**Background**

A machinery rental firm hires out laser cutting cells to metal fabricators. It needs a floor-mounted six-axis robot arm to carry the cutting head. Each arm moves between sites several times a year, runs two shifts and is often programmed by newcomers, so collisions are expected. The firm already has controller cabinets, laser sources and chillers.

**Goals**

- Carry 6 kg at the tool flange.
- Reach at least 1.4 m from the column's axis to the wrist centre.
- Slew through at least 300°; tilt the wrist through at least 160° with the head fitted.
- Slew at 230°/s or more; turn each wrist axis at 260°/s or more.
- Repeat a position within ±0.1 mm.
- After a full-speed run into the end of travel at column, shoulder or elbow, only a cheap part needs changing, on site.
- Change gear grease and reset every axis's zero with the arm bolted down.

**Constraints**

- 200 arms a year, at a build cost of at most €14,000 without head and cabinets.
- At most 200 kg ready for work.
- Floor plates: M16 anchors on a 317 mm square.
- Tools: six M4 screws on a 36 mm circle, 45 mm H7 centring.
- Cutting head: 3.5 kg; its flange has four M5 clearance holes at 82 × 42 mm and two 4 mm pin holes 82 mm apart.
- Elbow accessories up to 15 kg, including the firm's 3 kg wire feeder for filler-wire jobs (two M6 screws, 80 mm apart).
- Supply: 220 V single phase, 32 A.
- 5 to 40 °C, metal dust and spatter.
- ISO 10218-1; the arm must hold its position without power.
- The maker is a mid-sized machine builder with machining, sheet-metal, welding, printing and assembly departments. Foundries, forges, moulders, extruders, spring makers and motion-component suppliers are within a day's drive.

---

## What the stretched arm asks of each joint

I place the shoulder 185 mm out from the column axis. The lower arm is 658 long, the elbow offset 180, and the wrist centre 675 along the forearm. Reach is 185 + 658 + √(180² + 675²) = 1,542 mm. The elbow must lift 75° to stretch fully and has 80°.

Estimated link masses are 19.1 kg (lower arm), 17.7 (elbow with feeder), 8.2 (forearm) and 2.3 (wrist). The 6 kg tool is taken 220 mm from the wrist centre, and 12 kg of further accessories sit on the elbow.

- Shoulder: 9.81 × (19.1×0.33 + 17.7×0.77 + 12×0.87 + 8.2×1.19 + 2.3×1.36 + 6×1.58) = 517 N m.
- Elbow: 9.81 × (17.7×0.12 + 12×0.21 + 8.2×0.53 + 2.3×0.70 + 6×0.92) = 158 N m.
- J4 and J5: 6 × 9.81 × 0.22 = 13 N m. J4 also turns the forearm, whose centre of mass lies about 40 mm off its axis: 8.2 × 9.81 × 0.04 = 3 N m more. J6, with the tool 71 mm off its axis: 4 N m.

| Axis | Static need, N m | Motor and total ratio | Rated / peak, N m | Speed |
|---|---|---|---|---|
| J1 | inertia only | 1.5 kW, 102.17 | 390 / 1,160 | 230°/s |
| J2 | 517 | 1.5 kW, 161 | 600 / 1,500 | 140°/s |
| J3 | 158 | 750 W, 107.66 | 205 / 610 | 250°/s |
| J4 | 16 | 200 W, 80 × 1.4 | 48 / 137 | 294°/s |
| J5 | 13 | 100 W, 100 | 22 / 54 | 294°/s |
| J6 | 4 | 100 W, 80 | 17 / 43 | 427°/s |

The stretched arm and J1's rotor, with the cutting head and only the feeder on the elbow, have an estimated 65 kg m² about the column, so J1's peak torque gives 1,160 / 65 = 18 rad/s² and full speed in 0.22 s at best. The motors total 4.15 kW, or 19 A at 220 V before losses and power factor.

## A one-sided arm round a cable drum

| Choice | Taken | Rejected, and why |
|---|---|---|
| Lower arm | one beam beside both joints, carried by the reducers' own bearings | a fork needs a second bearing at each joint, bored in line with the reducer |
| Column drive | motor upright on the axis, cables rolling round it | a hollow reducer with an offset motor adds a gear stage and cost |
| Gearing | cycloidal for J1 to J3, strain wave for J4 to J6 | a planetary unit with 3′ of play moves the wrist 1,542 × 0.00087 = 1.3 mm |
| Arm metal | cast aluminium | iron in the lower arm alone adds about 19 kg, nearly all the reserve under 200 kg |
| Arm process | sand casting | milling from solid starts with 830 × 214 × 145 mm, or 70 kg, for a piece of about 12 kg |

The cost aim decides the second and last rows. It also puts one motor type on J1 and J2.

## Collisions spend a pin, not a casting

Each of the first three axes runs into a mild-steel pin. The loads are first taken at 259, 160 and 296°/s, which the motors can reach. At 235 MPa, bent through 40° (0.70 rad), a pin absorbs:

- J1, a 28 × 22 bar: 22 × 28² / 4 × 235 = 1,013 N m, so about 700 J. With the cutting head and only the feeder on the elbow, arm and rotor bring an estimated 660 J. A full 6 kg payload is about 2 kg more, 1.765 m out, and adds 2 × 1.765² / 2 × 4.52² = 64 J. Another 12 kg on the elbow, 1.055 m out, adds 12 × 1.055² / 2 × 4.52² = 136 J. Either is more than the pin has left.
- J2, 22 mm round: 22³ / 6 × 235 = 417 N m, so 290 J against 255 J; the same 12 kg adds about 35 J and uses up the reserve.
- J3, 18 mm round: 228 N m, so 160 J against 125 J.

With both extra loads J1 brings 660 + 64 + 136 = 860 J, and J2, where the payload adds 2 × 1.58² / 2 × 2.79² = 19 J, brings 309 J. J3, with the 2 kg 0.92 m and the 12 kg 0.33 m from its axis, brings 125 + (2 × 0.92² + 12 × 0.33²) / 2 × 5.17² = 165 J. The drives are therefore capped at 230°/s on J1, 140°/s on J2 and 250°/s on J3, by speed limits in the cabinet that no program can raise: 860 × (230 / 259)² = 678 J, 309 × (140 / 160)² = 237 J and 165 × (250 / 296)² = 118 J. That leaves J1 3% in hand. The sums leave out gravity and any push from the drives, and at J1's peak torque 22 / 1,160 = 0.019 rad of push spends the rest. Both must be worked out, and the pin thickened or the torque cut sooner if they don't fit; then a crash test has to prove all three before release.

The stops meet at ±171° on J1, 156° forward and 44° back on J2, and ±83° on J3, just outside the controller's limits. The J1 pin stands in a cast pocket that flares at 40°, so it has room to bend; one screw frees it. The others screw in. Polyurethane faces take slow touches.

## Wrist motors behind the fork

A wrist motor is 104 mm long without its shaft, and the fork's gap is 94 mm. Both motors therefore lie across the forearm and drive 9 mm belts, one in each cheek. J5's belt turns a flat strain wave unit. J6's turns a cross shaft through the J5 axis, then a mitre pair in grease. Each turn of J5 therefore also turns J6's drive, and the controller makes up for it.

The head hangs on an adapter disc, a 45° bracket and a plate. Dowels set the angle at every joint, so a changed head returns to its place. The nozzle is √(185² + 295²) = 348 mm from the wrist centre.

## Cables across six turning joints

Six cables enter through a box on the base and roll in an energy chain, 840 mm long, inside the drum. Two trunks cross shoulder and elbow in corrugated conduits and run inside the lower arm between them. They end at a plug block in the elbow. Three leads continue through a 24 mm bore in the hollow J4 drive. The two base connectors are coded, so a hirer can't swap power and signals.

## Making 200 a year

| Pieces | Material | Process and what it asks |
|---|---|---|
| Base, turret | ductile iron | cored sand casting, milled; draft, 2 mm stock on machined faces |
| Lower arm, elbow housing, forearm | aluminium A356, T6 from the foundry | the same; the lower arm's hubs are machined in one set-up |
| Forearm covers, belt cover, wrist body | aluminium A356 | sand casting, milled |
| Connector box, panel | steel DC01, 2.5 mm | laser; floor and roof bent; box welded |
| Hood, junction cover, hose holders, bars | PA12 | powder printing; no tooling to repay |
| Stop pins | mild steel S235 | J1 milled, others turned |
| Pressure rings; motor plates | steel C45; S235 | laser; plates tapped |
| J4 drive shaft | aluminium 7075-T6 | turned, teeth milled |
| Bearing plate, cable tube, pulleys and rings, caps | aluminium 6061-T6 | turned, milled where needed |
| Shaft guard | aluminium 6061-T6 | sawn tube |
| Trunnion, tool flange | steel C45 | turned, drilled |
| Cross shaft | hardened shaft steel | sawn, flats milled |
| Adapter disc; bracket, head plate | aluminium 6061-T6 | turned; milled |
| Battery board | FR4 | etched, placed |

Motors with brakes and absolute encoders, reducers, bearings, belts, mitre gears, seals, connectors, chain and conduits are bought.

## From bench to floor, and back on site

1. Draw the input gears onto the three large motors. Fit the J1 and J2 drives to the turret, lower it onto the base and screw the J1 output from below.
2. Screw the lower arm to J2 through its outer pocket, then the elbow, with its J3 drive, to the upper hub.
3. Build wrist and forearm on the bench, slide them into the elbow with the J4 reducer, and add the belt.
4. Pull in the harness, close the covers, fill with grease and set the zeros.

The J1 grease drains through a hose to a plug in the drum's side, so the base stays bolted down. Each axis has 4 mm gauge holes that accept a pin gauge only at zero. Two M10 holes in the turret take DIN 580 lifting eyes, good for 170 kg each at up to 45°, against 179 kg in all; the folded pose that balances on them isn't worked out yet.

## Check against the brief

| Target | Verdict |
|---|---|
| 6 kg payload | to be tested; statically 517 of 600 N m at the tightest joint |
| Reach 1.4 m | met: 1,542 mm |
| Slew 300° | met: 340° |
| Wrist tilt 160° with head | met: 75° up and 105° down, 180° |
| Slew speed | to be tested: capped at 230°/s, which needs 3,920 rpm from a 5,000 rpm motor, and stands if J1's pin passes its crash test at that speed |
| Wrist speeds | to be tested: set to 294, 294 and 427°/s |
| ±0.1 mm | to be tested |
| Collision costs a pin | to be tested: with the full 6 kg payload and 15 kg on the elbow, the capped speeds bring 678 of 700 J at J1, 237 of 290 J at J2 and 118 of 160 J at J3, before gravity and any push from the drives |
| Grease and zeros on site | met for the zeros, and for the grease of J1 to J3 and the mitre pair, which have filling and drain plugs; missed for the strain wave units, which are sealed and have no grease change: may the firm's fitters exchange the forearm, with all three units in it, instead, with the arm bolted down? |
| 200 kg | met: 179 kg, estimated |
| Floor, tool, head and feeder patterns | met in size: M16 on 317 mm; six M4 on 36 mm, 45 mm centring; M5 at 82 × 42 mm, pins 82 mm apart; M6 80 mm apart. The centring's H7 has still to go on the drawing |
| 15 kg on the elbow | to be tested; included in the torques above |
| 32 A supply | to be tested: 19 A at rated power, before losses and power factor; if efficiency times power factor is below 19 / 32 = 0.59, the drives need power-factor correction |
| Dust and spatter | to be tested |
| Two shifts, 5 to 40 °C | not shown: the lives of reducers, belts and cables, and the motors' heat at 40 °C, have to be worked out over a cutting cycle |
| ISO 10218-1, holding without power | to be tested; every motor has a brake, and the stop circuit is in the cabinet. The orders must name brakes of at least 517 / 161 = 3.2 N m for J2 and 158 / 107.66 = 1.5 N m for J3 |
| €14,000 | not costed, and needs quotes before release; served by castings, printed covers, the coaxial J1 and the shared main motor |

These are the weak spots; all but J5's travel stay open:

- The large motors hold rated torque only to 3,000 rpm, not to top speed. At 140°/s, or 3,757 rpm, J2 keeps about 600 × 3,000 / 3,757 = 479 N m for long runs, under its 517. At 250°/s, or 4,486 rpm, J3 keeps about 205 × 3,000 / 4,486 = 137 N m, under its 158. Both load cycles must be worked out.
- The head narrows J5's travel from the bare flange's 235° to 180°.
- The head's free cable loop has about 20 mm to spare at its worst pose, and the J1 chain about 25 mm; the first harness must show both.
- The forearm and its covers may keep small shrinkage voids. A crack from one could drop the head, so the foundry X-rays the first forearms and corrects the casting until the loaded places are sound. No arm is released before that.
- J4 to J6 have no hard stops, so an overrun can tear cables or drive the head into the forearm. Their limits must be safety-rated, or stops added.

Open point, which the model below doesn't contain yet:

- Strain wave grease: holds up release until the firm has agreed to the exchange. If it doesn't agree, J4 to J6 need units whose grease can be changed on site.

design.py (build123d, millimetres) builds the pieces and their assembly, and ends with product, the parts list, where each made piece names the folder of its shop programs. Its other words: bodies: what moves as one, the first standing still; joins: how the copies of a body hold; joints: a tree, each at 0 in the pose drawn; couples: gears, screws, belts and cables; cables: drawn only; order: each copy with the way it comes from, and how far; show: about six seconds of the product at work; stands: false if it is held, hung or bolted down; mounted: what a wall, door or bench holds; yearly: how many are made in a year; spec: the ratings, loads, sizes and flows of such a product; drives: what moves each axis; tools: tool points with their payload; unit: two parts of one bought reducer or screw. Part 1 of 5:

FILE: design.py
import math
from bisect import bisect
from functools import cache
from itertools import accumulate
from typing import NamedTuple

from build123d import *


# Each link is drawn with x forward, y to the motor side and z up.

# ---------------------------------------------------------------- Axes and pose
SHOULDER_OUT, SHOULDER_UP = 185, 437
LOWER_ARM = 658
ELBOW_OFFSET = 180
FOREARM = 675
BOX_TO_ARM = 85  # degrees from the connector box to the arm
J2_POSE, J3_POSE, J5_POSE = -19, 23.3, 37
BRACKET_ANGLE = 45

PITCH = {3: 0.5, 4: 0.7, 5: 0.8, 6: 1, 8: 1.25, 10: 1.5, 12: 1.75, 16: 1.5, 20: 1.5}
CLEARANCE = {3: 3.4, 4: 4.5, 5: 5.5, 6: 6.6, 8: 9, 10: 11}
HEAD = {3: 5.5, 4: 7, 5: 8.5, 6: 10, 8: 13, 10: 16}
NUT = {4: (7, 3.2), 5: (8, 4.7)}
FIT = 0.04  # off the diameter of every pilot and spigot
PRESS = 0.06
GRIP = 0.012  # the interference of a ball bearing's tight ring
FLOAT = 0.5  # the end room of its free ring
BOND = 0.05  # the play that retaining compound fills
STOCK = 2  # on the machined faces of castings
LEAD, SMALL_LEAD = 0.6, 0.5  # lead-in chamfers of seats, and of small bores and shaft ends
EDGE_BREAK, CAST_BREAK = 0.5, 1  # chamfers on the castings' cut edges, and on their cast rims
# Beside a spigot or a distant round dowel, a diamond dowel sets only the angle: it takes up 0.1 each way in their distance.
DIAMOND_LAND, DIAMOND_FLANK, DIAMOND_PLAY = 0.2, 30, 0.02  # width of a land as a share of the diameter, lean of a flank, off the head's diameter
DIAMOND_GRIP = 0.01  # the interference of its shank, ground to m6
HUB_DOWEL = (9, 7)  # lengths of shank and head


class Holes(NamedTuple):
    """Like holes in one face, whose z points out of the metal. sink: a counterbore of that diameter, from that height down to the face."""
    face: Plane
    spots: list
    d: float
    depth: float
    kind: str = "drilled"
    sink: tuple = None


class Seat(NamedTuple):
    """A round machined recess, whose mouth lies on the face."""
    face: Plane
    d: float
    depth: float
    lead: float = LEAD


class Cycloid(NamedTuple):
    """A cycloidal reducer; heights run from its output face toward the motor."""
    case_d: float
    flange_d: float
    output_d: float
    length: float
    flange: tuple
    mouth: float
    motor_at: float
    case_pcd: float
    case_screw: int
    output_pcd: float
    output_screw: int
    output_angles: tuple
    dowel: int
    gear_d: float
    gear_from: float


class Servo(NamedTuple):
    """A servo motor; lengths: stator, brake, encoder."""
    frame: float
    corners: float
    flange: float
    pilot: float
    pilot_h: float
    pcd: float
    screw: int
    shaft: float
    shaft_l: float
    lengths: tuple


class StopPin(NamedTuple):
    """A mild steel pin, which is screwed in up to its collar; length: from the collar's seat."""
    shank: float
    length: float
    collar: float
    thread: int
    stud: float
    sleeve: float
    key: int


def ring(pcd, angles):
    """Places on a bolt circle: a number of them, evenly spaced, or their angles."""
    angles = [360 * (k + 0.5) / angles for k in range(angles)] if isinstance(angles, int) else angles
    return [(pcd / 2 * math.cos(math.radians(a)), pcd / 2 * math.sin(math.radians(a))) for a in angles]


def corners(u, v):
    return [(u, v), (-u, v), (-u, -v), (u, -v)]


def facing(way, x=0, y=0, z=0):
    """The face at x, y, z that looks that way; u is x on faces along y and z, and y on faces along x."""
    normal = Vector(*(int(way[0] + "1") * (way[1] == a) for a in "XYZ"))
    return Plane((x, y, z), (0, 1, 0) if way[1] == "X" else (1, 0, 0), normal)


def back(face, by=0):
    """The face that lies by behind this one and looks the other way; u stays."""
    return Plane(face.origin - face.z_dir * by, face.x_dir, -face.z_dir)


def turned_over(spots):
    return [(u, -v) for u, v in spots]


def polar(radius, angle, z):
    return (*ring(2 * radius, [angle])[0], z)


def radial(radius, angle, z):
    """The level face at that place, with u pointing away from the upright axis."""
    return Plane(polar(radius, angle, z), polar(1, angle, 0), (0, 0, 1))


def zero_hole(joint, angle, radius, height, aside=0, depth=5):
    """A reamed hole in a rim about the joint's axis. It lies parallel to the radius at that angle, so far aside of it."""
    out = math.sqrt(radius ** 2 - aside ** 2)
    return Holes(Plane(joint.location * Rot(0, 0, angle) * facing("+X", out, aside, height).location), [(0, 0)], 4, depth, "reamed to the point")


# ---------------------------------------------------------------- Bought drives
# Reducers and motors have the sizes of their class; the 55 frame is ordered with an 8 mm shaft. Their insides are drawn as plain rings
RV60 = Cycloid(160, 183, 130, 70, (28, 46), 16, 86, 171, 6, 100, 10, (-22, 0, 22, 98, 120, 142, 218, 240, 262), 8, 30, 26)
RV25 = Cycloid(113, 133, 94, 62, (26, 42), 16, 76, 123, 5, 70, 8, (-15, 15, 105, 135, 225, 255), 6, 22, 32)
CASE_SCREWS, DOWEL_ANGLE, SPIGOT, CASE_GAP = 16, 60, 3, 2
SERVO110 = Servo(110, 146, 12, 95, 4, 130, 8, 19, 45, (105, 45, 38))
SERVO70 = Servo(70, 88, 8, 60, 3, 75, 5, 14, 30, (82, 36, 26))
SERVO55 = Servo(55, 72, 8, 40, 2.5, 63, 4, 8, 25, (58, 30, 20))
SERVO40 = Servo(40, 53, 5, 30, 2.5, 46, 3, 8, 25, (52, 32, 20))
MOTOR_OF = {RV60: SERVO110, RV25: SERVO70}
PLUG_AT, ENCODER_PLUG_AT, PLUG_TIP, ENCODER_TIP = 95, 172, 92, 66  # on the 110 frame
LEAD_AT = {SERVO70: 40, SERVO55: 48, SERVO40: 76}
LEAD_PLUG = 5
# Each grease room is shut by the lip seals of the reducer and of the motor's shaft, and by three O-rings, squeezed 20%: under the output, behind the case and under the motor.
O_RING, O_CORD, O_GROOVE = 46, 2, (3, 1.6)
CASE_CORD, MOTOR_CORD, MOTOR_GROOVE = 2.5, 1.5, (2, 1.2)
SEAL_WASHER = 1  # copper, under each plug
WASHER, WASHER_T = (9, 4.3), 0.8  # ISO 7089 M4, under each screw that holds a belt's tension
OIL_SEAL = (6, 6)  # radial height, width
PORT_OUT = 10.5  # from the motor's flank: room for a grease coupler of 15
RING_T = 3  # steel, spreads the output screws' load over the aluminium to under 180 MPa
# Each hard stop has a mild steel pin as its weak link. In a crash the pin bends over its root, by 40 degrees at most, and is then renewed; a polyurethane face takes slow touches.
# The arm carries 6 kg at the flange and 15 kg on the elbow, and runs at the drives' capped speeds.
#        the stretched arm and the rotor bring    the pin takes, at 235 MPa    greatest force, at 360 MPa    stress in the cast lug
#   J1   678 J                                    1010 N m, 700 J              40 kN                         190 MPa, ductile iron
#   J2   237 J                                    417 N m, 290 J               32 kN                         105 MPa, A356-T6
#   J3   118 J                                    228 N m, 160 J               19 kN                         under 100 MPa, A356-T6
J2_STOP_PIN, J3_STOP_PIN = StopPin(22, 36, 34, 20, 18, 28, 10), StopPin(18, 38, 30, 16, 24, 24, 8)
STOP_COLLAR, STOP_ROOT, STOP_SLEEVE, STOP_SOCKET, STOP_BOSS = 4, 1.5, 18, 7, 40  # height, blend, length, depth, diameter
# Both ends of each conduit are held in a split flange gland, whose collar grips the corrugations, and whose flange holds the rubber cable entry down
CONDUIT, CONDUIT_BORE = 28.5, 23  # corrugated polyamide NW 23, which carries the two trunk cables across J2 and J3
GLAND_FLANGE, GLAND_BODY, GLAND_SPOTS, GLAND_PAD = (38, 66, 8), (38, 30), corners(12, 26), (44, 68)
ENTRY_LIP, ENTRY_RECESS = (7, 2.4), (42, 2)  # the entry's lip: wider than the slot, thick; its room under the gland: wide, deep


def gland_holes(pad, depth, kind="tapped through"):
    return Holes(pad, GLAND_SPOTS, 5, depth, kind)


J1_HEIGHT, J2_FACE, J3_FACE = 226, -78, -92
J1_PLANE = facing("+Z", z=J1_HEIGHT)
J2_PLANE = facing("+Y", SHOULDER_OUT, J2_FACE, SHOULDER_UP)
J3_PLANE = facing("+Y", y=J3_FACE)
LOWER_HUB, UPPER_HUB = facing("+Y", y=J2_FACE), facing("+Y", y=J3_FACE, z=LOWER_ARM)


def case_seat(plane, unit, mouth, ports=(0, 180)):
    """What the link that carries a cycloidal reducer's case and its motor needs. ports: where grease is filled and vented, beside the motor."""
    motor, seat_at, floor = MOTOR_OF[unit], unit.flange[1], unit.length + CASE_GAP
    return dict(
        recess=Seat(back(plane.offset(mouth)), unit.flange_d + 3, seat_at - mouth, 0),
        pilot=Seat(back(plane.offset(seat_at)), unit.case_d, floor - seat_at),
        motor_pilot=Seat(back(plane.offset(floor)), motor.pilot, unit.motor_at - floor, 0),
        motor_seal=Seat(plane.offset(unit.motor_at), motor.pilot + 2 * MOTOR_GROOVE[0], MOTOR_GROOVE[1], 0),  # the ring is squeezed along the axis, and passes no edge
        motor_lead=Seat(plane.offset(unit.motor_at - MOTOR_GROOVE[1]), motor.pilot, 1, SMALL_LEAD),
        case_holes=Holes(back(plane.offset(seat_at)), ring(unit.case_pcd, CASE_SCREWS), unit.case_screw, 2 * unit.case_screw + 2, "tapped"),
        grease_ports=Holes(plane.offset(unit.motor_at), ring(motor.frame + 2 * PORT_OUT, ports), 6, unit.motor_at - floor, "tapped through"),
        motor_holes=Holes(plane.offset(unit.motor_at), ring(motor.pcd, 4), motor.screw, unit.motor_at - floor, "tapped through"))


def output_seat(plane, unit, plate):
    """What the link on a cycloidal reducer's output needs; plate: the metal under the screw heads."""
    under = back(plane, plate)
    return dict(
        floor=Seat(under.offset(STOCK + 0.5), unit.output_pcd + HEAD[unit.output_screw] + 4, STOCK + 0.5, 0),
        spigot=Seat(plane.offset(SPIGOT), unit.output_d, SPIGOT),
        holes=Holes(under, turned_over(ring(unit.output_pcd, unit.output_angles)), CLEARANCE[unit.output_screw], plate),
        dowel=Holes(plane, ring(unit.output_pcd, [DOWEL_ANGLE]), unit.dowel, HUB_DOWEL[0], "reamed"),
        grease=Holes(under, [(0, 0)], 8, plate, "tapped through"))


# ---------------------------------------------------------------- Base
FOOT_CORNER, FOOT_WAIST, FOOT_R, FOOT_H = 212, 191, 58, 20
RELIEF_W, RELIEF_H = 170, 3
SOLE, RELIEF = facing("-Z"), facing("-Z", z=RELIEF_H)
DRUM_TOP, DRAFT = 232, 1.5
DRUM = [(0, FOOT_H - 1), (189, FOOT_H - 1), (186.5, 22), (185.3, 26), (181.5, DRUM_TOP), (0, DRUM_TOP)]
LOOP_ROOM = [(97, 14), (171, 14), (175.5, 16), (177.5, 21), (174, DRUM_TOP + 1), (74, DRUM_TOP + 1), (74, 208), (90, 23), (92, 17)]
PEDESTAL_ROOM = [(0, -1), (81, -1), (64, 196), (63, 200), (60.5, 202), (0, 202)]
NECK_W, NECK_H, NECK_FACE = 146, 135, 205
STOP_BLOCK_W, STOP_BLOCK_TOP = 96, 210
# The J1 stop pin stands in a flared, cast pocket, and meets the turret's lug at 171 each way.
J1_STOP = dict(width=28, thick=22, seat=186.5, foot=140, root=176, top=227, corner=6, flare=40, play=1)
J1_STOP_PAD = (18, 10, 3)  # length, height, thickness
J1_STOP_LEAN = Pos(0, J1_STOP["seat"], J1_STOP["top"]) * Rot(DRAFT, 0, 0) * Pos(0, -J1_STOP["seat"], -J1_STOP["top"])  # it follows the drum's draft
J1_STOP_HOLE = Holes(facing("+Y", y=J1_STOP["seat"] + 9.5, z=157), [(0, 0)], CLEARANCE[6], 9.5, sink=(11, J1_STOP["thick"] - 9.5))
J1_STOP_TAP = Holes(Plane(J1_STOP_LEAN * J1_STOP_HOLE.face.offset(-J1_STOP_HOLE.depth).location), [(0, 0)], 6, 14, "tapped through")
WINDOW, WINDOW_Z = (96, 94, 10), 74  # with the box off, a hand reaches the J1 loop through it
ENTRY_SLOT, BOX_ENTRY = (62, 34), facing("+Y", -10, NECK_FACE, 54)  # the motors' plugs pass
# The J1 loop lies in a rotary energy chain, which is fixed to the floor and hangs from a boss under the turret
LOOP_R, CHAIN_FIXED, CHAIN_MOVING, CHAIN_SPOTS = 136, 50, 98, [(-14, 0), (14, 0)]
CHAIN_END, CHAIN_WALL, CHAIN_MIDDLE = (66, 36, 22), 3, 12.5
CHAIN_FLOOR_HOLES = Holes(radial(LOOP_R, CHAIN_FIXED, LOOP_ROOM[0][1]), CHAIN_SPOTS, 5, LOOP_ROOM[0][1], "tapped through")
# A hose leads J1's grease from the top of the pedestal to a plug in the drum's side, where the energy chain never comes
DRAIN_R, DRAIN_ANGLE, DRAIN_Z, DRAIN_HOSE = 185.3, 122, 46, 8
DRAIN_FACE = Plane(polar(DRAIN_R, DRAIN_ANGLE, DRAIN_Z), (0, 0, 1), polar(1, DRAIN_ANGLE, 0))
DRAIN_HOLES = [Holes(DRAIN_FACE, [(0, 0)], 16, 10, "tapped through"), Holes(DRAIN_FACE.offset(-96), [(0, 0)], DRAIN_HOSE + 2, 14)]
DRAIN_FITTING_HOLE = Holes(facing("+Z", z=7), [(0, 0)], 8, 12, "tapped")
ANCHOR_AT, JACK_AT, JACK_BOSS = 158.5, (174, 124), (28, 28)
FOOT_TOP = facing("+Z", z=FOOT_H)
ANCHOR_HOLES = Holes(FOOT_TOP.offset(-1.5), corners(ANCHOR_AT, ANCHOR_AT), 18, FOOT_H, sink=(34, 2))  # M16 anchors with ISO 7089 washers
FOOT_PIN_HOLES = Holes(FOOT_TOP, corners(121, 176), 12, FOOT_H)
JACK_HOLES = Holes(facing("+Z", z=JACK_BOSS[1]), corners(*JACK_AT), 10, JACK_BOSS[1], "tapped through")
BOX_SPOTS = [(x, z) for x in (-62, 62) for z in (66, 118)]
BOX_HOLES = Holes(facing("+Y", y=NECK_FACE), turned_over(BOX_SPOTS), 5, 10, "tapped")
EARTH_HOLE = BOX_HOLES._replace(spots=turned_over([(-62, 92)]))
BASE_SEAT = output_seat(J1_PLANE, RV60, 22)

# ---------------------------------------------------------------- Connector box
SHEET, BEND_R, BOX_W = 2.5, 2.5, 145
BOX_LOW, BOX_HIGH, BOX_TILT = 20, 137, 15
FLOOR_KINK, FLOOR_SLOPE = 268, 78
LIP, BOX_FRONT = 14, 120
TILT_OUT = Vector(math.cos(math.radians(BOX_TILT)), math.sin(math.radians(BOX_TILT)))
TILT_UP = Vector(-TILT_OUT.Y, TILT_OUT.X)
FRONT_LOW = Vector(FLOOR_KINK, BOX_LOW) + TILT_OUT * FLOOR_SLOPE
FRONT_HIGH = FRONT_LOW + TILT_UP * BOX_FRONT
BACK_Y = NECK_FACE + SHEET / 2
BOX_FLOOR = [Vector(BACK_Y, BOX_HIGH - SHEET / 2), Vector(BACK_Y, BOX_LOW), Vector(FLOOR_KINK, BOX_LOW), FRONT_LOW, FRONT_LOW + TILT_UP * LIP]
ROOF_BEND = FRONT_HIGH - TILT_OUT * ((FRONT_HIGH.Y - BOX_HIGH) / TILT_OUT.Y)
BOX_ROOF = [Vector(NECK_FACE, BOX_HIGH), ROOF_BEND, FRONT_HIGH, FRONT_HIGH - TILT_UP * LIP]
PANEL_MID = (FRONT_LOW + FRONT_HIGH) / 2 + TILT_OUT * SHEET / 2
PANEL_PLANE = Plane((0, PANEL_MID.X, PANEL_MID.Y), (-1, 0, 0), (0, TILT_OUT.X, TILT_OUT.Y))
PANEL_W, PANEL_H = BOX_W + 2 * SHEET, BOX_FRONT + SHEET
PANEL_SPOTS = corners(66, 51)
CONNECTOR_AT = [(-30, 0), (30, 0)]
EARTH_STUD = (5, 10, 0.8)  # thread, length, collar; behind the panel
CONNECTOR_CUT, CONNECTOR_SPOTS = (35, 65), corners(16, 41.5)  # size 10B bulkhead housing
CONTACTS, CODING_SPOTS = (4.5, 7.5, 6, 7), corners(13.5, 28.5)
CODING_PINS = {"signal": (0, 2), "power": (1, 2)}  # the other two corners have bushes, so that neither lead goes into the other's inlet
BOARD_SIZE, BOARD_X, BOARD_Z, BOARD_T, STANDOFF = (106, 38), 0, 115, 1.6, 8
BOARD_SPOTS, BOARD_PLUG = corners(48.5, 14.5), 40
CELL_ROWS, HOLDER_PEGS = (9, -9), ((-23.2, 6), (23.2, -6))  # two holders of size AA

# ---------------------------------------------------------------- Turret
RIM_BOTTOM = 234
DISC = [(0, RIM_BOTTOM), (189, RIM_BOTTOM), (189, 249), (187, 254), (183, 257.5), (125, 287), (100, 293), (0, 294)]
DISC_ROOM = [(104, RIM_BOTTOM - 1), (177, RIM_BOTTOM - 1), (177, 245), (174, 250), (121, 277), (108, 279), (104, 275)]
BALL = [(103, -62), (104, -51), (111, -49), (122, 0), (86, 72)]  # radius, y
NECK = [(262, -166, 166, -162, 158, 2.05), (275, -150, 161, -143, 137, 2.15), (287, -136, 162, -126, 117, 2.35), (300, -126, 166, -116, 106, 2.5), (330, -111, 205, -108, 101, 2.5), (365, -89, 245, -98, 96, 2.5),
        (420, -34, 270, -87, 87, 2.4), (470, 22, 270, -76, 76, 2.3), (510, 74, 255, -60, 60, 2.2), (535, 115, 236, -42, 42, 2.1), (548, 150, 214, -22, 22, 2)]
NECK_ROOM = [(250, 60, 146, -62, 62, 2.4), (300, 45, 152, -74, 74, 2.6), (345, 40, 190, -78, 78, 2.8), (385, 45, 150, -70, 70, 2.6)]
J1_WELL, J2_WELL, WELL_WALL = (156, 164), (156, 166), 11
J1_MOUTH = [(-120, 369), (-45, 365), (0, 375), (29, 399), (60, 464), (78, 506)]
BALL_ROOM = [(70, 16), (104, 16), (108, 21), (103, 36), (92, 52), (70, 58)]  # radius, y
HOOD = [(-132, -52), (-226, -97), (-258, -40), (-260, 0), (-254, 35), (-135, 24)]
HOOD_TOP, HOOD_WALL = 284, 3
HOOD_TAPS = Holes(facing("-X", -DISC[1][0], z=245), [(-12, 0), (12, 0)], 5, 15, "tapped through")
HOOD_HOLES = Holes(HOOD_TAPS.face.offset(6), HOOD_TAPS.spots, CLEARANCE[5], 8, sink=(10, 70))  # reached from behind
RIM_LUGS = [(17, 192), (-40, 189), (28, -193)]  # x, and y of the face
RIM_LUG = (20, 26)
EYE_LUG, EYE_LUG_FACE = (20, 42), facing("-Y", -28, -198, 256)  # it runs back level to the disc
J1_LUG, J1_LUG_W, J1_LUG_BLEND = [(187, 250), (207, 250), (213, 244), (213, 215), (187, 215)], 26, 3  # a plain block, stout enough that the pin gives first
J1_LUG_ROOT, J1_LUG_ROOT_W = [(148, 272), (194, 272), (214, 252), (214, 229), (186, 229), (186, RIM_BOTTOM + 1), (180, RIM_BOTTOM + 1)], 40
J1_GUSSET = [(18, 235, 211, 251, 269), (54, 237, 179, 246, 250)]  # on each side of the lug: y, underside, front, top of the front, top
# Each J2 pin lies on one circle with its lug on the arm, and so they meet squarely, at 156 forward and 44 back
J2_STOPS = [(130, -96, 74, -68), (126, 194, 136, -90)]  # radius, angle of the pin, angle of the lug, y of the pin's seat
J2_PINS = [facing("-Y", SHOULDER_OUT + u, y, SHOULDER_UP + v) for r, angle, _, y in J2_STOPS for u, v in ring(2 * r, [angle])]
J2_LUG_GAP = 24  # from a pin's seat to the tip of its lug
LIFT_BOSS, LIFT_POINTS = 25, [(SHOULDER_OUT, 564), (-110, 350)]  # for two DIN 580 M10 eyes, on either side of the centre of mass
ENTRY_ANGLE, ENTRY_R, ENTRY_TOP, TURRET_PAD = 136, 144, 300, (76, GLAND_PAD[1], 18)
TURRET_ENTRY = radial(ENTRY_R, ENTRY_ANGLE, ENTRY_TOP)
TURRET_GLAND_HOLES = gland_holes(TURRET_ENTRY, 10, "tapped")
CHAIN_BOSS, CHAIN_BOSS_FACE = (46, 16), back(radial(LOOP_R, CHAIN_MOVING, 216))
CHAIN_BOSS_HOLES = Holes(CHAIN_BOSS_FACE, CHAIN_SPOTS, 5, 11, "tapped")
J1_SEAT, J2_SEAT = case_seat(J1_PLANE, RV60, RIM_BOTTOM - J1_HEIGHT, (90, 270)), case_seat(J2_PLANE, RV60, RV60.mouth)
LIFT_HOLES = [Holes(facing("+Z", x, 0, z), [(0, 0)], 10, 20, "tapped") for x, z in LIFT_POINTS]
J2_PIN_HOLES = [Holes(face, [(0, 0)], J2_STOP_PIN.thread, J2_STOP_PIN.stud + 1, "tapped", (STOP_BOSS - 4, 12)) for face in J2_PINS]
EYE_HOLE = Holes(EYE_LUG_FACE, [(0, 0)], 6, 11, "tapped")  # the eye guides the cell's hoses; it is not for lifting
MARK_HOLES = [Holes(facing("+Y" if y > 0 else "-Y", x, y, RIM_BOTTOM + RIM_LUG[1] / 2), [(0, -6), (0, 6)], 4, 6, "reamed to the point") for x, y in RIM_LUGS]

# ---------------------------------------------------------------- Lower arm
ARM_PARTING, ARM_WALL, ARM_FULL = -142, 6, (6, 3.5)
ARM = [(-96, -96, 96, -218, -130), (50, -104, 92, -220, -130), (110, -111, 78, -219, -130), (200, -117, 54, -214, -130), (300, -118, 38, -207, -129),
       (400, -113, 32, -200, -126), (500, -103, 37, -191, -119), (585, -88, 57, -181, -111), (734, -76, 76, -168, -106)]
ARM_ROOM = (128, 536)
# The hollow runs on in a bay at each side of the lower pocket, over a floor of 18 that carries the stop lugs. Root and tip of each: z, middle in x, width, depth, corner
ARM_BAYS, BAY_FLOOR = [[(130, -78, 44, 50, 20), (52, -80, 22, 44, 10)], [(130, 35, 48, 48, 20), (60, 65, 20, 42, 9)]], -148
HUBS = [(LOWER_HUB, 88, 22), (UPPER_HUB, 64, 18)]  # face, radius, plate
POCKETS = [((0, 0), 69, (-16, 86), 31, -140), ((0, LOWER_ARM), 57, (-26, 576), 29, -123)]  # round end, nose, y of the nose's floor
POSTS = [((-16, 90), -192, 180), ((-23, 574), -160, 0)]  # place, y of the top, turn of the holder
POST_D, PASSAGE_D, POCKET_MOUTH = 20, 34, -225
ARM_SLOTS, ARM_SLOT = [Plane((x, y, z), (0, 0, 1), (0, 1, 0)) for x, y, z in ((-49, -126, 184), (-52, -115, 490))], (50, 30)  # on their pads
ARM_PAD = (66, GLAND_PAD[1], 10)
ARM_GLAND_HOLES = [gland_holes(plane, 12) for plane in ARM_SLOTS]
J2_LUGS = [(r, angle, y - J2_LUG_GAP) for r, _, angle, y in J2_STOPS]  # radius, angle, y of the tip
J2_LUG_SIZES = [(50, 32, 5), (32, 32, 16)]  # length, width, corner; the tall one is a plain block, buttressed away from its pin
J3_PIN = facing("+Y", 12, -108, 559)
J3_PIN_HOLE = Holes(J3_PIN, [(0, 0)], J3_STOP_PIN.thread, J3_STOP_PIN.stud + 1, "tapped", (J3_STOP_PIN.collar + 2, STOCK + 1))
ARM_EARTH_HOLE = Holes(facing("+Y", 2, -116, 470), [(0, 0)], 5, 13, "tapped through")
CLIP_HOLES = [Holes(facing("+Y", -27, y, z), [(-10, 0), (10, 0)], 5, 9, "tapped through") for y, z in ((-129.5, 255), (-123.5, 439))]  # left free for the cell's hose clips
CREASE = [(26, 590), (-40, 420), (-92, 170)]
CROWN_PADS, CROWN_PAD = [(-66, -196, 488), (-60, -216, 190)], (38, 14)
ARM_SEATS = [output_seat(face, unit, plate) for (face, _, plate), unit in zip(HUBS, (RV60, RV25))]
POST_HOLES = [Holes(facing("-Y", x, y, z), [(0, 0)], 6, 14, "tapped", (POST_D + 2, 3)) for (x, z), y, _ in POSTS]
CROWN_HOLES = [Holes(facing("-Y", *pad), [(-11, 0), (11, 0)], 5, 14, "tapped through") for pad in CROWN_PADS]
HOLDER = dict(inner=18, outer=27, depth=22, offset=28, foot=8, horn=11)  # for the cell's hoses
HOLDER_BAR, BAR_FACE = (56, 12, 4), facing("+Y", y=HOLDER["offset"] + HOLDER["horn"] / 2, z=HOLDER["depth"] / 2)
# The bar snaps into both horns with a pair of barbed prongs, as distance from the middle and depth
BAR_PRONG, BAR_SOCKET = [(2, 0), (3.4, 0), (3.4, -6.8), (4.3, -7.7), (3, -10), (2, -10)], [(3.7, 1), (3.7, -7), (4.7, -7), (4.7, -10.5)]
PRONG_W, PRONG_PLAY = 3, 0.3
BAR_ENDS = [Plane.YZ.offset(s * (HOLDER["inner"] + HOLDER["outer"]) / 2) for s in (-1, 1)]

# ---------------------------------------------------------------- Elbow
BARREL = [(0, -76), (74, -76), (76.5, 0), (72, 36), (68, 48), (0, 48)]
J3_WELL = (114, 124)
BARREL_ROOM = [(50, -8), (64, -8), (68, -3), (65, 28), (60, 38), (50, 38)]
ELBOW_NECK = [(-48, 8, 52, -50, 28, 3), (-20, 0, 102, -60, 35, 3.5), (20, 15, 152, -64, 38, 4), (60, 42, 185, -64, 38, 4), (95, 90, 207, -63, 38, 4), (130, 102, 217, -58, 38, 4), (160, 106, 218, -50, 36, 4)]
ELBOW_REAR, ELBOW_FRONT, CHAMBER_FLOOR = 70, 244, 95
HOUSING = [(0, ELBOW_REAR), (78, ELBOW_REAR), (78, 102), (74, 108), (68, 114), (66, ELBOW_FRONT), (0, ELBOW_FRONT)]
HOUSING_ROOM = [(46, 106), (59, 106), (60, 116), (60, 184), (57, 190), (46, 192), (0, 192), (0, 106)]
EAR_END, EAR_HALF, EAR_FRONT, EAR_WALL, EAR_CORNER = 153, (54, 42), (109, 105.5), 9, 16
J4_MOTOR_FACE, J4_FACE_FROM = 104, 79
JUNCTION_X, JUNCTION_FACE, JUNCTION_SIZE, JUNCTION_R, JUNCTION_WALL = 176, -146, (118, 114), 22, 6
COVER_SKIRT, COVER_OUT, COVER_WALL = 10, -162, 2.5
SPIGOT_L, SPIGOT_STEP = COVER_SKIRT + 1, STOCK  # the box's end is milled to JUNCTION_SIZE, for the cover's skirt
FEEDER_X, FEEDER_RIBS, FEEDER_SEAT = 136, (40, 18, -30, 62), 262
ENTRY_PAD, ELBOW_ENTRY, ELBOW_SLOT = (78, 40, 44), (146, 82), (68, 30)
ELBOW_ENTRY_PLANE = facing("+Y", ELBOW_ENTRY[0], ENTRY_PAD[2], ELBOW_ENTRY[1])
ELBOW_GLAND_HOLES = gland_holes(ELBOW_ENTRY_PLANE, 22)
J3_STOPS, J3_LUG, J3_LUG_TIP, J3_LUG_END = (14, 180), (36, 22), 106, -86  # they meet the pin squarely at 83 each way; the pin ends 6 short of the neck
BARREL_BARS, BARREL_BAR = ((5, 71), (-33, 65)), (14, 20, -20, 24)  # x and z; width, height and both ends
REAR_BOX, REAR_BOX_FACE = (46, 80), facing("-Y", 101, -105, ELBOW_OFFSET)
EAR_HOLES = Holes(facing("+Y", 99, EAR_END, ELBOW_OFFSET), [(0, -15), (0, 15)], 4, 8, "tapped")
# The plug block's sockets look out of the junction box. It hangs between two bosses, 3 clear of each, and the leads arch over to it from behind
BLOCK_SIZE, BLOCK_X, BLOCK_Y, BLOCK_BOSS = (54, 70, 18), 196, -104, 12
BLOCK_EARS = [(-14, 44), (14, -44)]  # the upper one lies between the blanking plugs
PLUG_H, PLUG_W = 12, 12
PLUG_ROWS = [(-18, 11, ("J4 encoder", "J3 encoder", "arm earth", "feeder", "head")), (0, 15, ("J3 power", "J4 power", "J5", "J6")), (18, 32, ("arm power", "arm signal"))]  # place, length of a plug, leads
PLUGS = {name: (u, (k - (len(names) - 1) / 2) * (length + 2), length) for u, length, names in PLUG_ROWS for k, name in enumerate(names)}
J3_SEAT = case_seat(J3_PLANE, RV25, RV25.mouth)
J4_AXIS = facing("+X", z=ELBOW_OFFSET)
J4_OUTPUT, J4_FIXED = 250, 202  # faces of the strain-wave unit
WAVE25 = dict(output_d=110, output_l=22, output_pcd=102, fixed_d=86, fixed_pcd=75, hub_d=38, bore=29, hub_end=184)
J4_MOUTH = Seat(J4_AXIS.offset(ELBOW_FRONT), 114, ELBOW_FRONT - J4_FIXED - SPIGOT, 0)
J4_PILOT = Seat(J4_AXIS.offset(J4_FIXED + SPIGOT), WAVE25["fixed_d"], SPIGOT)
GUARD_D, GUARD_WALL, GUARD_FROM, GUARD_TO = 58, 2, 105, 201  # a standing tube, which keeps the cables off the drive shaft
J4_WAY = Seat(J4_AXIS.offset(J4_FIXED), GUARD_D + 0.2, 11)
J4_FIXED_HOLES = Holes(back(J4_AXIS.offset(193)), ring(WAVE25["fixed_pcd"], 8), CLEARANCE[5], J4_FIXED - 193, sink=(10, 3))
PLATE_AT = 97
PLATE_RECESS = Seat(back(J4_AXIS.offset(CHAMBER_FLOOR - 1)), 122, PLATE_AT - CHAMBER_FLOOR + 1, 0)
PLATE_SEAT = Seat(back(J4_AXIS.offset(PLATE_AT)), 100, 10)
PLATE_HOLES = Holes(PLATE_SEAT.face, ring(110, (60, 120, 240, 300)), 4, 10, "tapped through")

# Belts of 5 mm pitch, 9 wide
BELT_PITCH, BELT_W, BELT_T, PITCH_LINE = 5, 9, 1.7, 0.57
SMALL_TEETH, LARGE_TEETH = 20, 28
GROOVE_R, GROOVE_DEPTH, GROOVE_FLARE, TIP_R = 1.6, 2.16, 6, 0.48  # HTD 5M groove: root radius, depth, lean of each flank, tip radius
SMALL_OD, LARGE_OD = (round(n * BELT_PITCH / math.pi - 2 * PITCH_LINE, 1) for n in (SMALL_TEETH, LARGE_TEETH))
J4_CENTRES, J5_CENTRES, J6_CENTRES = 110, 225, 300  # belts 340, 550 and 700 long
PULLEY = dict(bore=8, hub_d=11, hub=4, flange_d=35, flange=1.5, teeth=10, spigot_d=22)
PULLEY_L = PULLEY["hub"] + PULLEY["teeth"] + 2 * PULLEY["flange"]
BELT_AT = PULLEY["hub"] + PULLEY["flange"] + (PULLEY["teeth"] - BELT_W) / 2
PULLEY_SCREW = Holes(facing("+X", x=SMALL_OD / 2, z=BELT_AT + BELT_W / 2), [(0, 0)], 4, (SMALL_OD - PULLEY["bore"]) / 2 + 1, "tapped through")
FLAT = 3.5  # from the axis of an 8 mm shaft
J4_PULLEY_AT = 95
J4_MOTOR_PLANE = facing("+X", J4_MOTOR_FACE, J4_CENTRES, ELBOW_OFFSET)
J4_MOTOR_WAY = Seat(back(J4_MOTOR_PLANE, J4_MOTOR_FACE - CHAMBER_FLOOR + 1), SERVO55.pilot + 3, 11, 0)
J4_MOTOR_HOLES = Holes(back(J4_MOTOR_PLANE, 8), ring(SERVO55.pcd, 4), 5.5, 8, sink=(11, 2))  # wide, to tension the belt
BELT_COVER_HOLES = Holes(back(J4_AXIS.offset(ELBOW_REAR)), ring(145, (75, 140, 180, 220, 285)) + [(144.5, 35), (144.5, -35)], 4, 9, "tapped")
BELT_COVER_T = 5
DOME = [(0, 45), (34, 46), (52, 50), (62, 57), (66, ELBOW_REAR - BELT_COVER_T + 1), (0, ELBOW_REAR - BELT_COVER_T + 1)]
DOME_ROOM = [(0, 50), (33, 51), (49.5, 54.5), (58, 60.5), (62, ELBOW_REAR + 3), (0, ELBOW_REAR + 3)]
CONDUIT_HOLE = Holes(back(J4_AXIS.offset(46)), [(0, 0)], 16, 5, "tapped through", (23, 2))
FEEDER_HOLES = Holes(facing("+Z", z=FEEDER_SEAT), [(FEEDER_X + s * FEEDER_RIBS[0], 52) for s in (-1, 1)], 6, 11, "tapped")
BLANK_HOLES = Holes(facing("+Z", z=ELBOW_OFFSET + JUNCTION_SIZE[1] / 2 + 1), [(JUNCTION_X - 12, -100), (JUNCTION_X + 25, -100)], 16, 8, "tapped through", (23, 3))
BLOCK_HOLES = Holes(facing("-Y", BLOCK_X, BLOCK_Y, ELBOW_OFFSET), BLOCK_EARS, 5, 9, "tapped", (BLOCK_BOSS + 1, 3))
SKIRT_Y = JUNCTION_FACE + COVER_SKIRT / 2
SKIRT_HOLES = [Holes(facing("-X", JUNCTION_X - JUNCTION_SIZE[0] / 2, SKIRT_Y, ELBOW_OFFSET), [(0, 0)], 4, 7, "tapped through"),
               Holes(facing("-Z", JUNCTION_X, SKIRT_Y, ELBOW_OFFSET - JUNCTION_SIZE[1] / 2), [(-25, 0), (25, 0)], 4, 7, "tapped through")]

# J4 drive shaft, its bearing plate and the cable tube, as radius and x
BEARING_6809, BEARING_6810, BEARING_698 = (45, 58, 7), (50, 65, 7), (8, 19, 6)
J4_BEARING_AT, SHAFT_END, SHAFT_SOCKET = 95, 78, 198
DRIVE_SHAFT_OUT = [(LARGE_OD / 2 - 0.5, SHAFT_END), (LARGE_OD / 2, SHAFT_END + 0.5), (LARGE_OD / 2, 93.5), ((45 + GRIP) / 2, 94.5), ((45 + GRIP) / 2, J4_BEARING_AT + 7), (24.5, J4_BEARING_AT + 7), (24.5, SHAFT_SOCKET - 0.5), (24, SHAFT_SOCKET)]
DRIVE_SHAFT_IN = [(19.5, SHAFT_SOCKET), (19, SHAFT_SOCKET - 0.5), (19, WAVE25["hub_end"]), (16, WAVE25["hub_end"]), (16, SHAFT_END)]
DRIVE_TEETH = 13
SOCKET_SCREWS = [Holes(facing(way, *at, 191), [(0, 0)], 4, 6.5, "tapped through") for way, at in (("+X", (24.5, 0)), ("+Y", (0, 24.5)))]
PLATE_R = PLATE_SEAT.d / 2
BEARING_PLATE_OUT = [(PLATE_R - LEAD, 103), (PLATE_R - FIT / 2, 103 - LEAD), (PLATE_R - FIT / 2, PLATE_AT), (PLATE_R + 10, PLATE_AT), (PLATE_R + 10, 92)]
BEARING_PLATE_IN = [(29.5, 103), (29, 102.5), (29, J4_BEARING_AT - FLOAT), (27, J4_BEARING_AT - FLOAT), (27, 92)]
# The wrist leads pass the plate between the belt's strands, so that the belt comes off over them. Their outer plugs, 15 across at most, pass the slot and the bushes beside the other two leads.
PLATE_ENTRY, PLATE_ENTRY_SLOT = Plane((39.5, 0, 92), (0, 1, 0), (0, 0, 1)), (30, 16)
TUBE_D, TUBE_OUTER, TUBE_BORE, TUBE_FROM, TUBE_TO = 27, 28, 24, 82, 262
BUSH = dict(bore=22, lip_d=26.6, lip=4, length=8)  # in both mouths of the tube

# ---------------------------------------------------------------- Forearm, about the J4 axis
FOREARM_ROWS = [(262, 2, 68, 79), (270, -1, 84, 84), (284, 0, 101, 86), (302, 3, 111, 87), (400, 5, 113, 88), (500, -4, 105, 87), (560, -17, 96, 86), (620, -39, 79, 83), (FOREARM, -52, 56, 80)]
FOREARM_FULL, FOREARM_WALL, SEAM = 12, 5.5, 70
ROOT = [(J4_OUTPUT - SPIGOT, -62, 62, 62), (264, -60, 62, 62), (298, -27, 72, 58), (338, 14, 82, 50)]
ROOT_ROOM = [(TUBE_TO, -40, 44, 44), (280, -34, 56, 48), (300, -16, 64, 48), (332, 17, 74, 42)]
CHEEK_OUT, CHEEK_IN, CHEEK_PAD = 84, 47, 56
CHEEK = [(58, CHEEK_OUT), (62.5, 82), (64.8, 77), (67, 0)]
CHEEK_ROOM = [(53, 79), (57.5, 77), (59.3, 73), (61, 0)]
FORK_APEX, FORK_NOSE, FORK_WALL = 503, 85, 7
WRIST_MOTORS = {side: (FOREARM - math.sqrt(c * c - z * z), z) for side, c, z in ((-1, J5_CENTRES, 52), (1, J6_CENTRES, 58))}
WEBS, WEB_Y, MOTOR_PAD = {-1: (412, 505), 1: (334, 426)}, (40, 47), (76, 50)
MOTOR_WINDOW, PLATE_T, PLATE_PCD, PLATE_ANGLES = 55, 3, 66, (0, 110, 220)
COVER_SPOTS = [(308, 100), (420, 101), (560, 84), (300, 14), (420, 15), (560, -5)] + [(FOREARM + u, v) for u, v in ring(114, (45, -45))]
COVER_BOSS, COVER_BOSS_FROM, COVER_SEAT = (18, 11), 53, 76
COVER_BOSS_WAYS = (90, 85, 75, 270, 265, 250, 45, -45)  # each boss runs into the wall beside it
CAP_D, CAP_T, CAP_BORE = 106, 2.5, 76
SIDES = {1: "+Y", -1: "-Y"}
ROOT_SEAT = Seat(facing("-X", J4_OUTPUT - SPIGOT), WAVE25["output_d"], SPIGOT)
TUBE_SEAT = Seat(facing("-X", J4_OUTPUT), TUBE_D, TUBE_TO - J4_OUTPUT + 1)
ROOT_HOLES = Holes(facing("-X", J4_OUTPUT), ring(WAVE25["output_pcd"], 8), 4, 9.5, "tapped")
COVER_HOLES = {s: Holes(facing(w, y=s * SEAM), [(x, -s * z) for x, z in COVER_SPOTS], 4, 8, "tapped") for s, w in SIDES.items()}
COVER_SINKS = {s: Holes(facing(w, y=s * COVER_SEAT), COVER_HOLES[s].spots, CLEARANCE[4], COVER_SEAT - SEAM, sink=(7.5, 13)) for s, w in SIDES.items()}
CAP_SEATS = {s: Seat(facing(w, FOREARM, s * CHEEK_OUT), CAP_BORE, 7) for s, w in SIDES.items()}
MOTOR_PLANES = {s: facing(w, WRIST_MOTORS[s][0], s * MOTOR_PAD[1], WRIST_MOTORS[s][1]) for s, w in SIDES.items()}
MOTOR_WINDOWS = {s: Seat(MOTOR_PLANES[s], MOTOR_WINDOW, 11, 0) for s in SIDES}
MOTOR_PLATE_HOLES = {s: Holes(MOTOR_PLANES[s], ring(PLATE_PCD, PLATE_ANGLES), 4, 10, "tapped through") for s in SIDES}
CHEEK_PLANES = {s: facing(w, FOREARM, s * CHEEK_PAD) for s, w in SIDES.items()}
CHEEK_PAD_D = 88
WAVE20_FLAT = dict(case_d=70, case_from=31, flange_d=85, flange=3, case_pcd=78, output_d=50, output_face=25, output_pcd=23, pilot=14)
J5_BELT_ANGLE = math.degrees(math.asin(WRIST_MOTORS[-1][1] / J5_CENTRES))
J5_SEAT = Seat(CHEEK_PLANES[-1], WAVE20_FLAT["case_d"], 10)
J5_CASE_HOLES = Holes(CHEEK_PLANES[-1], ring(WAVE20_FLAT["case_pcd"], [45 * k - J5_BELT_ANGLE for k in range(8)]), 3, CHEEK_PAD - CHEEK_IN, "tapped through")  # no head lies under the belt
SUPPORT_SEAT = Seat(CHEEK_PLANES[1], BEARING_6810[1] + BOND, 10)  # bored in line with the reducer's seat, through it
WRIST_PULLEY_AT = 57
GROMMET_HOLE = Holes(facing("+X", FORK_APEX + 1), [(0, 24)], 16, FORK_WALL + 3)  # the head's M12 plug passes

# ---------------------------------------------------------------- Wrist, with x along J6
WRIST_HALF, NOSE_END = 45, 72
WRIST_DISCS = [(46, WRIST_HALF), (47, 32), (43, 28), (30, 22), (26, 16), (25, 0)]
NOSE = [(0, 0), (22, 0), (24, 21), (35, 27), (44.5, 60), (45, NOSE_END), (0, NOSE_END)]
WAVE17 = dict(case_d=62, case_from=44, flange_d=88, flange=8, case_pcd=78, nose_d=68, nose_end=88, output_d=50, output_face=91)
# The mitre gears run in grease. Their room is shut by a lip seal on the cross shaft and by O-rings at the trunnion and at both reducers
GEAR_ROOM_D, GEAR_ROOM_FLOOR, MITRE_BACK = 32, -20, 25
MITRE = dict(module=1.25, teeth=20, face=5, hub_d=18, screw_at=19.5)
MITRE_SHIM, CROSS_SEAL = 1, (16, 45.5, 50.5)  # the shims are chosen for 0.05 of backlash; the seal's diameter and both faces
WRIST_PORTS = [Holes(face, [(0, 0)], 6, 10, "tapped through") for face in (facing("-X", -WRIST_DISCS[-1][0]), facing("-Z", z=-WRIST_DISCS[-1][0]))]  # fill and drain
J5_RECESS = Seat(facing("-Y", y=-WRIST_HALF), WAVE20_FLAT["case_d"] + 2, WRIST_HALF - WAVE20_FLAT["case_from"] + 1, 0)
J5_OUTPUT_SEAT = Seat(J5_RECESS.face.offset(-J5_RECESS.depth), WAVE20_FLAT["output_d"] + 2, WRIST_HALF - J5_RECESS.depth - WAVE20_FLAT["output_face"], 0)
J5_OUTPUT_FACE, J5_WEB = facing("-Y", y=-WAVE20_FLAT["output_face"]), WAVE20_FLAT["output_face"] + GEAR_ROOM_FLOOR
J5_GROOVE_D = GEAR_ROOM_D + MOTOR_CORD
J5_PILOT = Seat(facing("+Y", y=GEAR_ROOM_FLOOR), WAVE20_FLAT["pilot"], J5_WEB + 0.5, 0)  # reamed in one set-up with the trunnion's seat
J5_OUTPUT_HOLES = Holes(J5_PILOT.face, ring(WAVE20_FLAT["output_pcd"], 8), CLEARANCE[4], J5_WEB)
J5_RING = (31, 15, 1.5)  # outside, inside, thickness
CROSS_BORE = Seat(facing("+Y", y=WRIST_HALF), GEAR_ROOM_D, WRIST_HALF - GEAR_ROOM_FLOOR, 0)
TRUNNION_SEAL = Seat(CROSS_BORE.face, GEAR_ROOM_D + 2 * MOTOR_GROOVE[0], MOTOR_GROOVE[1], 0)
TRUNNION_LEAD = Seat(CROSS_BORE.face.offset(-MOTOR_GROOVE[1]), GEAR_ROOM_D, 1, SMALL_LEAD)
TRUNNION_HOLES = Holes(CROSS_BORE.face, ring(41.5, 6), 3, 8, "tapped")
J6_SEAT = Seat(facing("+X", NOSE_END), WAVE17["case_d"], NOSE_END - WAVE17["case_from"] + MOTOR_GROOVE[1])
J6_WAY = Seat(J6_SEAT.face.offset(-J6_SEAT.depth), GEAR_ROOM_D - 2, NOSE_END - J6_SEAT.depth, 0)
J6_CASE_HOLES = Holes(J6_SEAT.face, ring(WAVE17["case_pcd"], 12), 3, 9, "tapped")
TRUNNION_END = 58
TRUNNION_OUT = [(15.4, MITRE_BACK), (16 - FIT / 2, MITRE_BACK + 0.6), (16 - FIT / 2, WRIST_HALF), (24.5, WRIST_HALF), ((50 + GRIP) / 2, WRIST_HALF + 0.5), ((50 + GRIP) / 2, CHEEK_PAD), (27, CHEEK_PAD), (27, TRUNNION_END)]
CROSS_SEAT = (BEARING_698[1] - GRIP) / 2
TRUNNION_IN = [(9.9, MITRE_BACK), (CROSS_SEAT, MITRE_BACK + 0.4), (CROSS_SEAT, MITRE_BACK + 6), (7, MITRE_BACK + 6), (7, CROSS_SEAL[1]), (CROSS_SEAL[0] / 2, CROSS_SEAL[1]),
               (CROSS_SEAL[0] / 2, CROSS_SEAL[2]), (CROSS_SEAL[0] / 2 + 0.3, WRIST_PULLEY_AT - 6), (CROSS_SEAT, WRIST_PULLEY_AT - 6), (CROSS_SEAT, TRUNNION_END - 0.4), (9.9, TRUNNION_END)]
CROSS_SHAFT, CROSS_FLATS = (11, WRIST_PULLEY_AT + PULLEY_L), ((16, 23), (63, 72))
SHAFT_LEAD = (0.5, 1)  # off the radius, long: the seal's lip rides up it, and a fitting sleeve covers the flat

# ---------------------------------------------------------------- Tool flange, bracket and head
FLANGE_FACE, FLANGE_PCD, FLANGE_RECESS = 104, 36, 3
FLANGE_FROM = WAVE17["output_face"] - 2
FLANGE_OUT = [(27, FLANGE_FROM), (27.5, FLANGE_FROM + 0.5), (27.5, FLANGE_FACE - 0.5), (27, FLANGE_FACE)]
FLANGE_IN = [(25, FLANGE_FROM), (25, WAVE17["output_face"]), (6, WAVE17["output_face"]), (6, FLANGE_FACE - FLANGE_RECESS), (22.5, FLANGE_FACE - FLANGE_RECESS), (22.5, FLANGE_FACE - 0.5), (23, FLANGE_FACE)]
FLANGE_FLOOR = facing("+Z", z=FLANGE_FACE - FLANGE_RECESS)
TOOL_HOLES = Holes(FLANGE_FLOOR, ring(FLANGE_PCD, 6), 4, 10, "tapped through")
FLANGE_HOLES = Holes(FLANGE_FLOOR.offset(-4.5), ring(FLANGE_PCD, range(0, 360, 60)), CLEARANCE[4], 5.5, sink=(7.5, 4.5))
ADAPTER_FACE, ADAPTER_D = 111, 64
ADAPTER_OUT = [(22, FLANGE_FACE - 2.5), (22.5 - FIT / 2, FLANGE_FACE - 2), (22.5 - FIT / 2, FLANGE_FACE), (ADAPTER_D / 2, FLANGE_FACE), (ADAPTER_D / 2, ADAPTER_FACE - 0.5), (ADAPTER_D / 2 - 0.5, ADAPTER_FACE)]
ADAPTER_HOLES = Holes(facing("+Z", z=ADAPTER_FACE - 4), ring(FLANGE_PCD, (30, 150, 210, 330)), CLEARANCE[4], 5.5, sink=(7.5, 4))
ROOT_SPOTS = [(0, -10), (0, 10)]
ADAPTER_ROOT_HOLES = Holes(facing("-Z", z=ADAPTER_FACE - 4.5), ROOT_SPOTS, CLEARANCE[5], 4.5, sink=(9, 5))
BRACKET_W, BRACKET_ROOT, HEAD_PLATE_X, HEAD_PLATE_Z = 22, 17, 128, -122
ALONG_J6 = Vector(math.cos(math.radians(BRACKET_ANGLE)), -math.sin(math.radians(BRACKET_ANGLE)))
ACROSS_J6 = Vector(-ALONG_J6.Y, ALONG_J6.X)
BRACKET = [tuple(ALONG_J6 * ADAPTER_FACE + ACROSS_J6 * BRACKET_ROOT)[:2], tuple(ALONG_J6 * ADAPTER_FACE - ACROSS_J6 * BRACKET_ROOT)[:2],
           (110, HEAD_PLATE_Z - 16), (HEAD_PLATE_X, HEAD_PLATE_Z - 16), (HEAD_PLATE_X, HEAD_PLATE_Z + 18)]
BRACKET_WINDOW = (104, -106, 16, 15, 4)  # x, z, length, width, corner
BRACKET_ROOT_HOLES = Holes(Plane((ALONG_J6.X * ADAPTER_FACE, 0, ALONG_J6.Y * ADAPTER_FACE), (0, 1, 0), (-ALONG_J6.X, 0, -ALONG_J6.Y)), ROOT_SPOTS, 5, 10, "tapped")
BRACKET_END_HOLES = Holes(facing("+X", HEAD_PLATE_X, z=HEAD_PLATE_Z), [(0, -9), (0, 7)], 5, 11, "tapped")
HEAD_PLATE = (102, 60, 10)
HEAD_PLATE_HOLES = Holes(facing("+Z", z=4.5), BRACKET_END_HOLES.spots, CLEARANCE[5], 4.5, sink=(9, HEAD_PLATE[2] - 4.5))
HEAD_HOLES = Holes(facing("+Z", z=HEAD_PLATE[2]), corners(41, 21), 5, HEAD_PLATE[2], "tapped through")
BEAM_X, NOZZLE_TIP, HEAD_FLANGE, HEAD_SOCKET = 185, -295, 5, -110
HEAD_COVER_SPOTS = [(y, z) for y in (-25, 25) for z in (-45, -102, -155)]

# Dowels set the angle of each joint from the J6 output to the head
HEAD_DOWEL, DOWEL_DEPTH = (4, 10), 5
SLIP_HOLE = HEAD_DOWEL[0] + 0.02  # in the piece that lifts off its dowels
DIAMOND_SHANK = 5  # it stands in a blind hole, and the other piece covers its shoulder
PIN_PCD, PIN_ANGLES = 22, (210, 30)
OUTPUT_PIN, TOOL_PIN = ring(PIN_PCD, PIN_ANGLES)
ROOT_PINS, END_PINS, HEAD_PINS = [(-7, 0), (7, 0)], [(-7, -1), (7, -1)], [(-41, 0), (41, 0)]
FLANGE_PIN_HOLES = Holes(FLANGE_FLOOR, [OUTPUT_PIN, TOOL_PIN], HEAD_DOWEL[0], FLANGE_FLOOR.origin.Z - WAVE17["output_face"], "reamed through")
ADAPTER_PIN_HOLES = Holes(facing("+Z", z=ADAPTER_FACE), ROOT_PINS, HEAD_DOWEL[0], ADAPTER_FACE - ADAPTER_OUT[0][1], "reamed through")
BRACKET_PIN_HOLES = [Holes(holes.face, spots, SLIP_HOLE, DOWEL_DEPTH + 0.5, "reamed to the point") for holes, spots in ((BRACKET_ROOT_HOLES, ROOT_PINS), (BRACKET_END_HOLES, END_PINS))]
HEAD_PLATE_PIN_HOLES = Holes(HEAD_HOLES.face, [*END_PINS, HEAD_PINS[0]], HEAD_DOWEL[0], HEAD_PLATE[2], "reamed through")
ADAPTER_DIAMOND_HOLE, PLATE_DIAMOND_HOLE = (Holes(face, [(0, 0)], DIAMOND_SHANK, DOWEL_DEPTH + 0.5, "reamed")
                                            for face in (back(radial(PIN_PCD / 2, PIN_ANGLES[1], ADAPTER_OUT[0][1])), facing("+Z", *HEAD_PINS[1], HEAD_PLATE[2])))

# ---------------------------------------------------------------- Zero holes
# At its zero each joint takes a gauge with parallel pins. J1's has two pins in the turret's lug and one in the base. The others have one pin in each link;
# these stand apart round the joint, so that the least turn changes their distance, and the gauge no longer enters.
BASE_ZERO = Holes(facing("-X", -179.5, -RIM_LUGS[2][0], 222), [(0, 0)], 4, 4, "reamed to the point")  # under the turret's lug on the arm's side
TURRET_ZERO = zero_hole(J2_PLANE, 0, 103.5, 21, 16, 6)
ARM_ZEROS = [zero_hole(LOWER_HUB, 0, HUBS[0][1], -5, -15, 6), zero_hole(UPPER_HUB, 180, HUBS[1][1], -5, 11, 6)]
ELBOW_ZEROS = [zero_hole(J3_PLANE, 180, J3_LUG_TIP, 12, -5, 6), zero_hole(J4_AXIS, -90, HOUSING[5][0], ELBOW_FRONT - 5, 11)]
FOREARM_ZEROS = [zero_hole(facing("+X"), -90, 61.5, J4_OUTPUT + 4, -10), zero_hole(facing("+Y", FOREARM), 90, 65.5, CHEEK_IN + 4, 11)]
WRIST_ZEROS = [zero_hole(facing("+Y"), 90, 46.5, WRIST_HALF - 5, -8), zero_hole(facing("+X"), -90, 44.7, NOSE_END - 5, -7, 4)]
FLANGE_ZERO = zero_hole(Plane.XY, -90, FLANGE_OUT[1][0], FLANGE_FACE - 9, 4.5, 4)


# ================================================================ Modelling helpers
def half_section(points, plane):
    with BuildSketch(Plane(plane.origin, plane.x_dir, -plane.y_dir)) as section:
        Polygon(*points, align=None)
    return section.sketch


def spin(points, plane=Plane.XY, mode=Mode.ADD):
    """Revolves an outline of (radius, height) about the plane's z axis."""
    revolve(half_section(points, plane), Axis(plane.origin, plane.z_dir), mode=mode)


def rod(d, start, end, plane=Plane.XY, mode=Mode.ADD, bore=0):
    spin([(bore / 2, start), (d / 2, start), (d / 2, end), (bore / 2, end)], plane, mode)


def cone(d, taper, start, end, plane, mode=Mode.ADD):
    """A cast boss of diameter d at its end, which grows by the draft toward its start."""
    spin([(0, start), (d / 2 + abs(end - start) * math.tan(math.radians(taper)), start), (d / 2, end), (0, end)], plane, mode)


def eased(points, *rims):
    """An outline whose corners of those numbers have the chamfer of a cast rim."""
    def ends(k):
        corner = Vector(points[k])
        return [tuple(corner + (Vector(points[k + s]) - corner).normalized() * CAST_BREAK)[:2] for s in (-1, 1)]
    return [end for k, point in enumerate(points) for end in (ends(k) if k in rims else [point])]


def faces_on(part, plane):
    """The flat faces that lie in that plane and look its way."""
    return [f for f in part.faces().filter_by(plane) if abs(plane.to_local_coords(f.center()).Z) < 0.01 and f.normal_at().dot(plane.z_dir) > 0]


def break_outlines(builder, *planes, size=EDGE_BREAK):
    for plane in planes:
        chamfer([edge for face in faces_on(builder.part, plane) for edge in face.outer_wire().edges()], size)


def block(x, y, z, mode=Mode.ADD, corner=0):
    """A box between two values of each axis, with its upright edges chamfered by corner."""
    with BuildSketch(Plane.XY.offset(min(z))) as plan:
        with Locations((sum(x) / 2, sum(y) / 2)):
            Rectangle(abs(x[1] - x[0]), abs(y[1] - y[0]))
        if corner:
            chamfer(plan.vertices(), corner)
    extrude(plan.sketch, abs(z[1] - z[0]), mode=mode)


def outline(points, plane=Plane.XY):
    with BuildSketch(plane) as sketch:
        Polygon(*points, align=None)
    return sketch.sketch


def oblong(w, h, r, plane):
    with BuildSketch(plane) as sketch:
        SlotOverall(max(w, h), min(w, h), rotation=90 * (h > w)) if 2 * r >= min(w, h) else RectangleRounded(w, h, r)
    return sketch.sketch


def slot(size, plane):
    return oblong(*size, min(size), plane)


def hole_section(holes):
    """Half of a hole's section. Blind holes are drilled deeper than their thread or fit, and end in the drill's point."""
    r, depth = holes.d / 2, holes.depth
    top = [(0, holes.sink[1]), (holes.sink[0] / 2, holes.sink[1]), (holes.sink[0] / 2, 0), (r, 0)] if holes.sink else [(0, 1), (r, 1)]
    if holes.kind == "tapped":
        core, floor = r - PITCH[holes.d] / 2, depth + 2 * PITCH[holes.d]
        return top + [(r, -depth), (core, -depth), (core, -floor), (0, -floor - 0.36 * core)]
    if holes.kind == "reamed":
        return top + [(r, -depth), (r - 0.1, -depth), (r - 0.1, -depth - 1), (0, -depth - 1 - 0.36 * (r - 0.1))]
    if holes.kind == "reamed to the point":
        return top + [(r, -depth), (r - 0.1, -depth), (0, -depth - 0.6 * (r - 0.1))]
    return top + ([(r, 0.6 * r - depth), (0, -depth)] if holes.kind == "blind" else [(r, -depth - 0.01), (0, -depth - 0.01)])
